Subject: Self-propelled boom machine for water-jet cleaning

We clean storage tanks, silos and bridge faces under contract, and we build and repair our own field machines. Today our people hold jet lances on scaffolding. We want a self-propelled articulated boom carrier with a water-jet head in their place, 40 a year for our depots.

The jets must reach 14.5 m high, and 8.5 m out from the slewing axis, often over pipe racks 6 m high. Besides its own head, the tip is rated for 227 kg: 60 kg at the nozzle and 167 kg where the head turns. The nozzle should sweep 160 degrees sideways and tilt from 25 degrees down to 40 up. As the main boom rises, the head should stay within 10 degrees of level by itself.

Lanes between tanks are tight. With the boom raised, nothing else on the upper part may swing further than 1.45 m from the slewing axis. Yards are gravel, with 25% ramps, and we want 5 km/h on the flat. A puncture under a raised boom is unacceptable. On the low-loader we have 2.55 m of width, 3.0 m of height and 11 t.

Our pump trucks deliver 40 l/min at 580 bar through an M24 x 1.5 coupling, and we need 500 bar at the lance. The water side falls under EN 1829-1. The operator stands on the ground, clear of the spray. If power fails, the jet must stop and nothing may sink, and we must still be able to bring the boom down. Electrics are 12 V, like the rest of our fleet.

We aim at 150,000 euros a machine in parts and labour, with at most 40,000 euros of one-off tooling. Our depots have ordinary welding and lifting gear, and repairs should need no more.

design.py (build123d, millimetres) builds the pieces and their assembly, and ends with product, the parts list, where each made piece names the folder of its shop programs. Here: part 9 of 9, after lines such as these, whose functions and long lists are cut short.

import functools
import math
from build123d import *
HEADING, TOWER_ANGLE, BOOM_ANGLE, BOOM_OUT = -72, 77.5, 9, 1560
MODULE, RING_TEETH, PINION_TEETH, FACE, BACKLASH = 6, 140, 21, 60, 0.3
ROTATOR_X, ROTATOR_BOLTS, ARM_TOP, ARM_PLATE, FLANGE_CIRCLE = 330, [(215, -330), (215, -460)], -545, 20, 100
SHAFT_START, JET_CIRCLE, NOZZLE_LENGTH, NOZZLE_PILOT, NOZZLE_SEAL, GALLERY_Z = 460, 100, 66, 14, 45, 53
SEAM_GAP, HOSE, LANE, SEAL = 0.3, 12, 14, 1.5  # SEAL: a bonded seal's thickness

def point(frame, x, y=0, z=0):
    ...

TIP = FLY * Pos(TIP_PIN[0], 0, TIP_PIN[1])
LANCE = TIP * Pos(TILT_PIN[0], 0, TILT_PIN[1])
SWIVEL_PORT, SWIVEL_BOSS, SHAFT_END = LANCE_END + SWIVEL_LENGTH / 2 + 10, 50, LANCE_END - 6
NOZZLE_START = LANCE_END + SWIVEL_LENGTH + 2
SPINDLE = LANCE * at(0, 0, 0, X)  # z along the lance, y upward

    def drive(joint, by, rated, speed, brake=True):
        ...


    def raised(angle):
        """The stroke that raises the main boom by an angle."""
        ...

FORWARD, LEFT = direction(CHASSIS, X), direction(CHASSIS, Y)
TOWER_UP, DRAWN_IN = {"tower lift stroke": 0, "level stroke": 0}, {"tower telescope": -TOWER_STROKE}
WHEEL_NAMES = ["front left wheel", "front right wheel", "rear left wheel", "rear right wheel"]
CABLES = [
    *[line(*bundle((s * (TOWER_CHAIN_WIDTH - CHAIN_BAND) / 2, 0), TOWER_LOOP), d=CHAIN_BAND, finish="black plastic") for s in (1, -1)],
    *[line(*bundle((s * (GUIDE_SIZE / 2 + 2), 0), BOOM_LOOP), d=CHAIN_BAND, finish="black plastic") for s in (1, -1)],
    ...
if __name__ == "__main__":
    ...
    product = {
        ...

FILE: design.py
        "couples": [{"follows": "slew pinion", "drive": "slew", "ratio": RING_TEETH / PINION_TEETH, "between": ["Pinion-1", "Slew outer ring-1"]}],
        "followers": [{"joint": "left lockout", "between": ["Lockout ram-1", "Yoke-1"], "toward": -1}, {"joint": "right lockout", "between": ["Lockout ram-2", "Yoke-3"], "toward": -1},
                      *[{"joint": f"{hand} limit switch", "between": [f"Switch plunger-{k}", f"Switch cam-{k}"], "toward": 1} for hand, k in (("right", 1), ("left", 2))]],
        "rolls": {"along": FORWARD, "wheels": [[name, f"Tyre-{k + 1}"] for k, name in enumerate(WHEEL_NAMES)]},
        # Ratings at the relief pressures, so there is no higher peak; speeds with the engine at 2800 rpm. The holding valves are the brakes of the cylinders and the rotary actuators.
        "drives": [
            *[drive(name, [f"Hub spindle-{k + 1}", f"Hub housing-{k + 1}"], 4500, 200) for k, name in enumerate(WHEEL_NAMES)],
            drive("steer", ["Steer barrel-1", "Steer rod-1"], 24000, 15, False),
            drive("slew", ["Slew drive-1", "Slew shaft-1"], 16000, 4),
            drive("tower lift stroke", ["Tower lift barrel-1", "Tower lift rod-1"], 443000, 20),
            drive("tower telescope", ["Tower telescope barrel-1", "Tower telescope rod-1"], 94000, 85),
            drive("level stroke", ["Level barrel-1", "Level rod-1"], 378000, 20),
            drive("main lift stroke", ["Main lift barrel-1", "Main lift rod-1"], 168000, 32),
            drive("main telescope", ["Main telescope barrel-1", "Main telescope rod-1"], 94000, 80),
            drive("tip level", ["Master barrel-2", "Master rod-2"], 16000, 2.8),
            drive("rotator", ["Rotator housing-1", "Rotator shaft-1"], 1700, 9),  # an estimate for a 150 housing
            drive("lance tilt", ["Tilt housing-1", "Tilt shaft-1"], 930, 20),  # an estimate for a 124 housing
            drive("nozzle spin", ["Spin motor-1", "Spin shaft-1"], 90, 3600, False),
        ],
        "tools": [{"on": "Nozzle head-1", "at": point(LANCE, NOZZLE_START + NOZZLE_LENGTH + SEAL + 12), "payload_kg": 60},
                  {"on": "Rotator shaft-1", "at": point(TIP, ROTATOR_X, 0, ARM_TOP), "payload_kg": 167}],
        "cables": CABLES,
        "show": [
            {"move": {**TOWER_UP, "slew": -12, "main telescope": 900, "main lift stroke": raised(6), "tip level": -6, "lance tilt": -25, "nozzle spin": 720}, "seconds": 1.2},
            {"move": {**TOWER_UP, "slew": 12, "rotator": -50, "nozzle spin": 2160}, "seconds": 1.3},
            {"move": {**TOWER_UP, "main lift stroke": raised(40), "tip level": -40, "main telescope": -900, "rotator": 50, "lance tilt": 30, "nozzle spin": 3600}, "seconds": 1.3},
            {"move": {**TOWER_UP, **DRAWN_IN, "main lift stroke": 0, "tip level": 0, "main telescope": -BOOM_OUT, "rotator": 0, "lance tilt": 0, "slew": HEADING}, "seconds": 1.3},
            {"move": {"tower lift stroke": -760, "level stroke": -760, "main lift stroke": 0}, "seconds": 1.3},
            {"move": {"roll": 1500, "steer": 12}, "seconds": 1},
        ],
        "spec": {"grams": 9594000, "volts": 12,
                 "flows": [{"of": "water", "bar": 500, "in": point(SPINDLE, 0, -SWIVEL_BOSS - 20, SWIVEL_PORT), "out": point(SPINDLE, s * JET_CIRCLE / 2, 0, NOZZLE_START + NOZZLE_LENGTH + 10), "bore": 1} for s in (1, -1)]},
    }
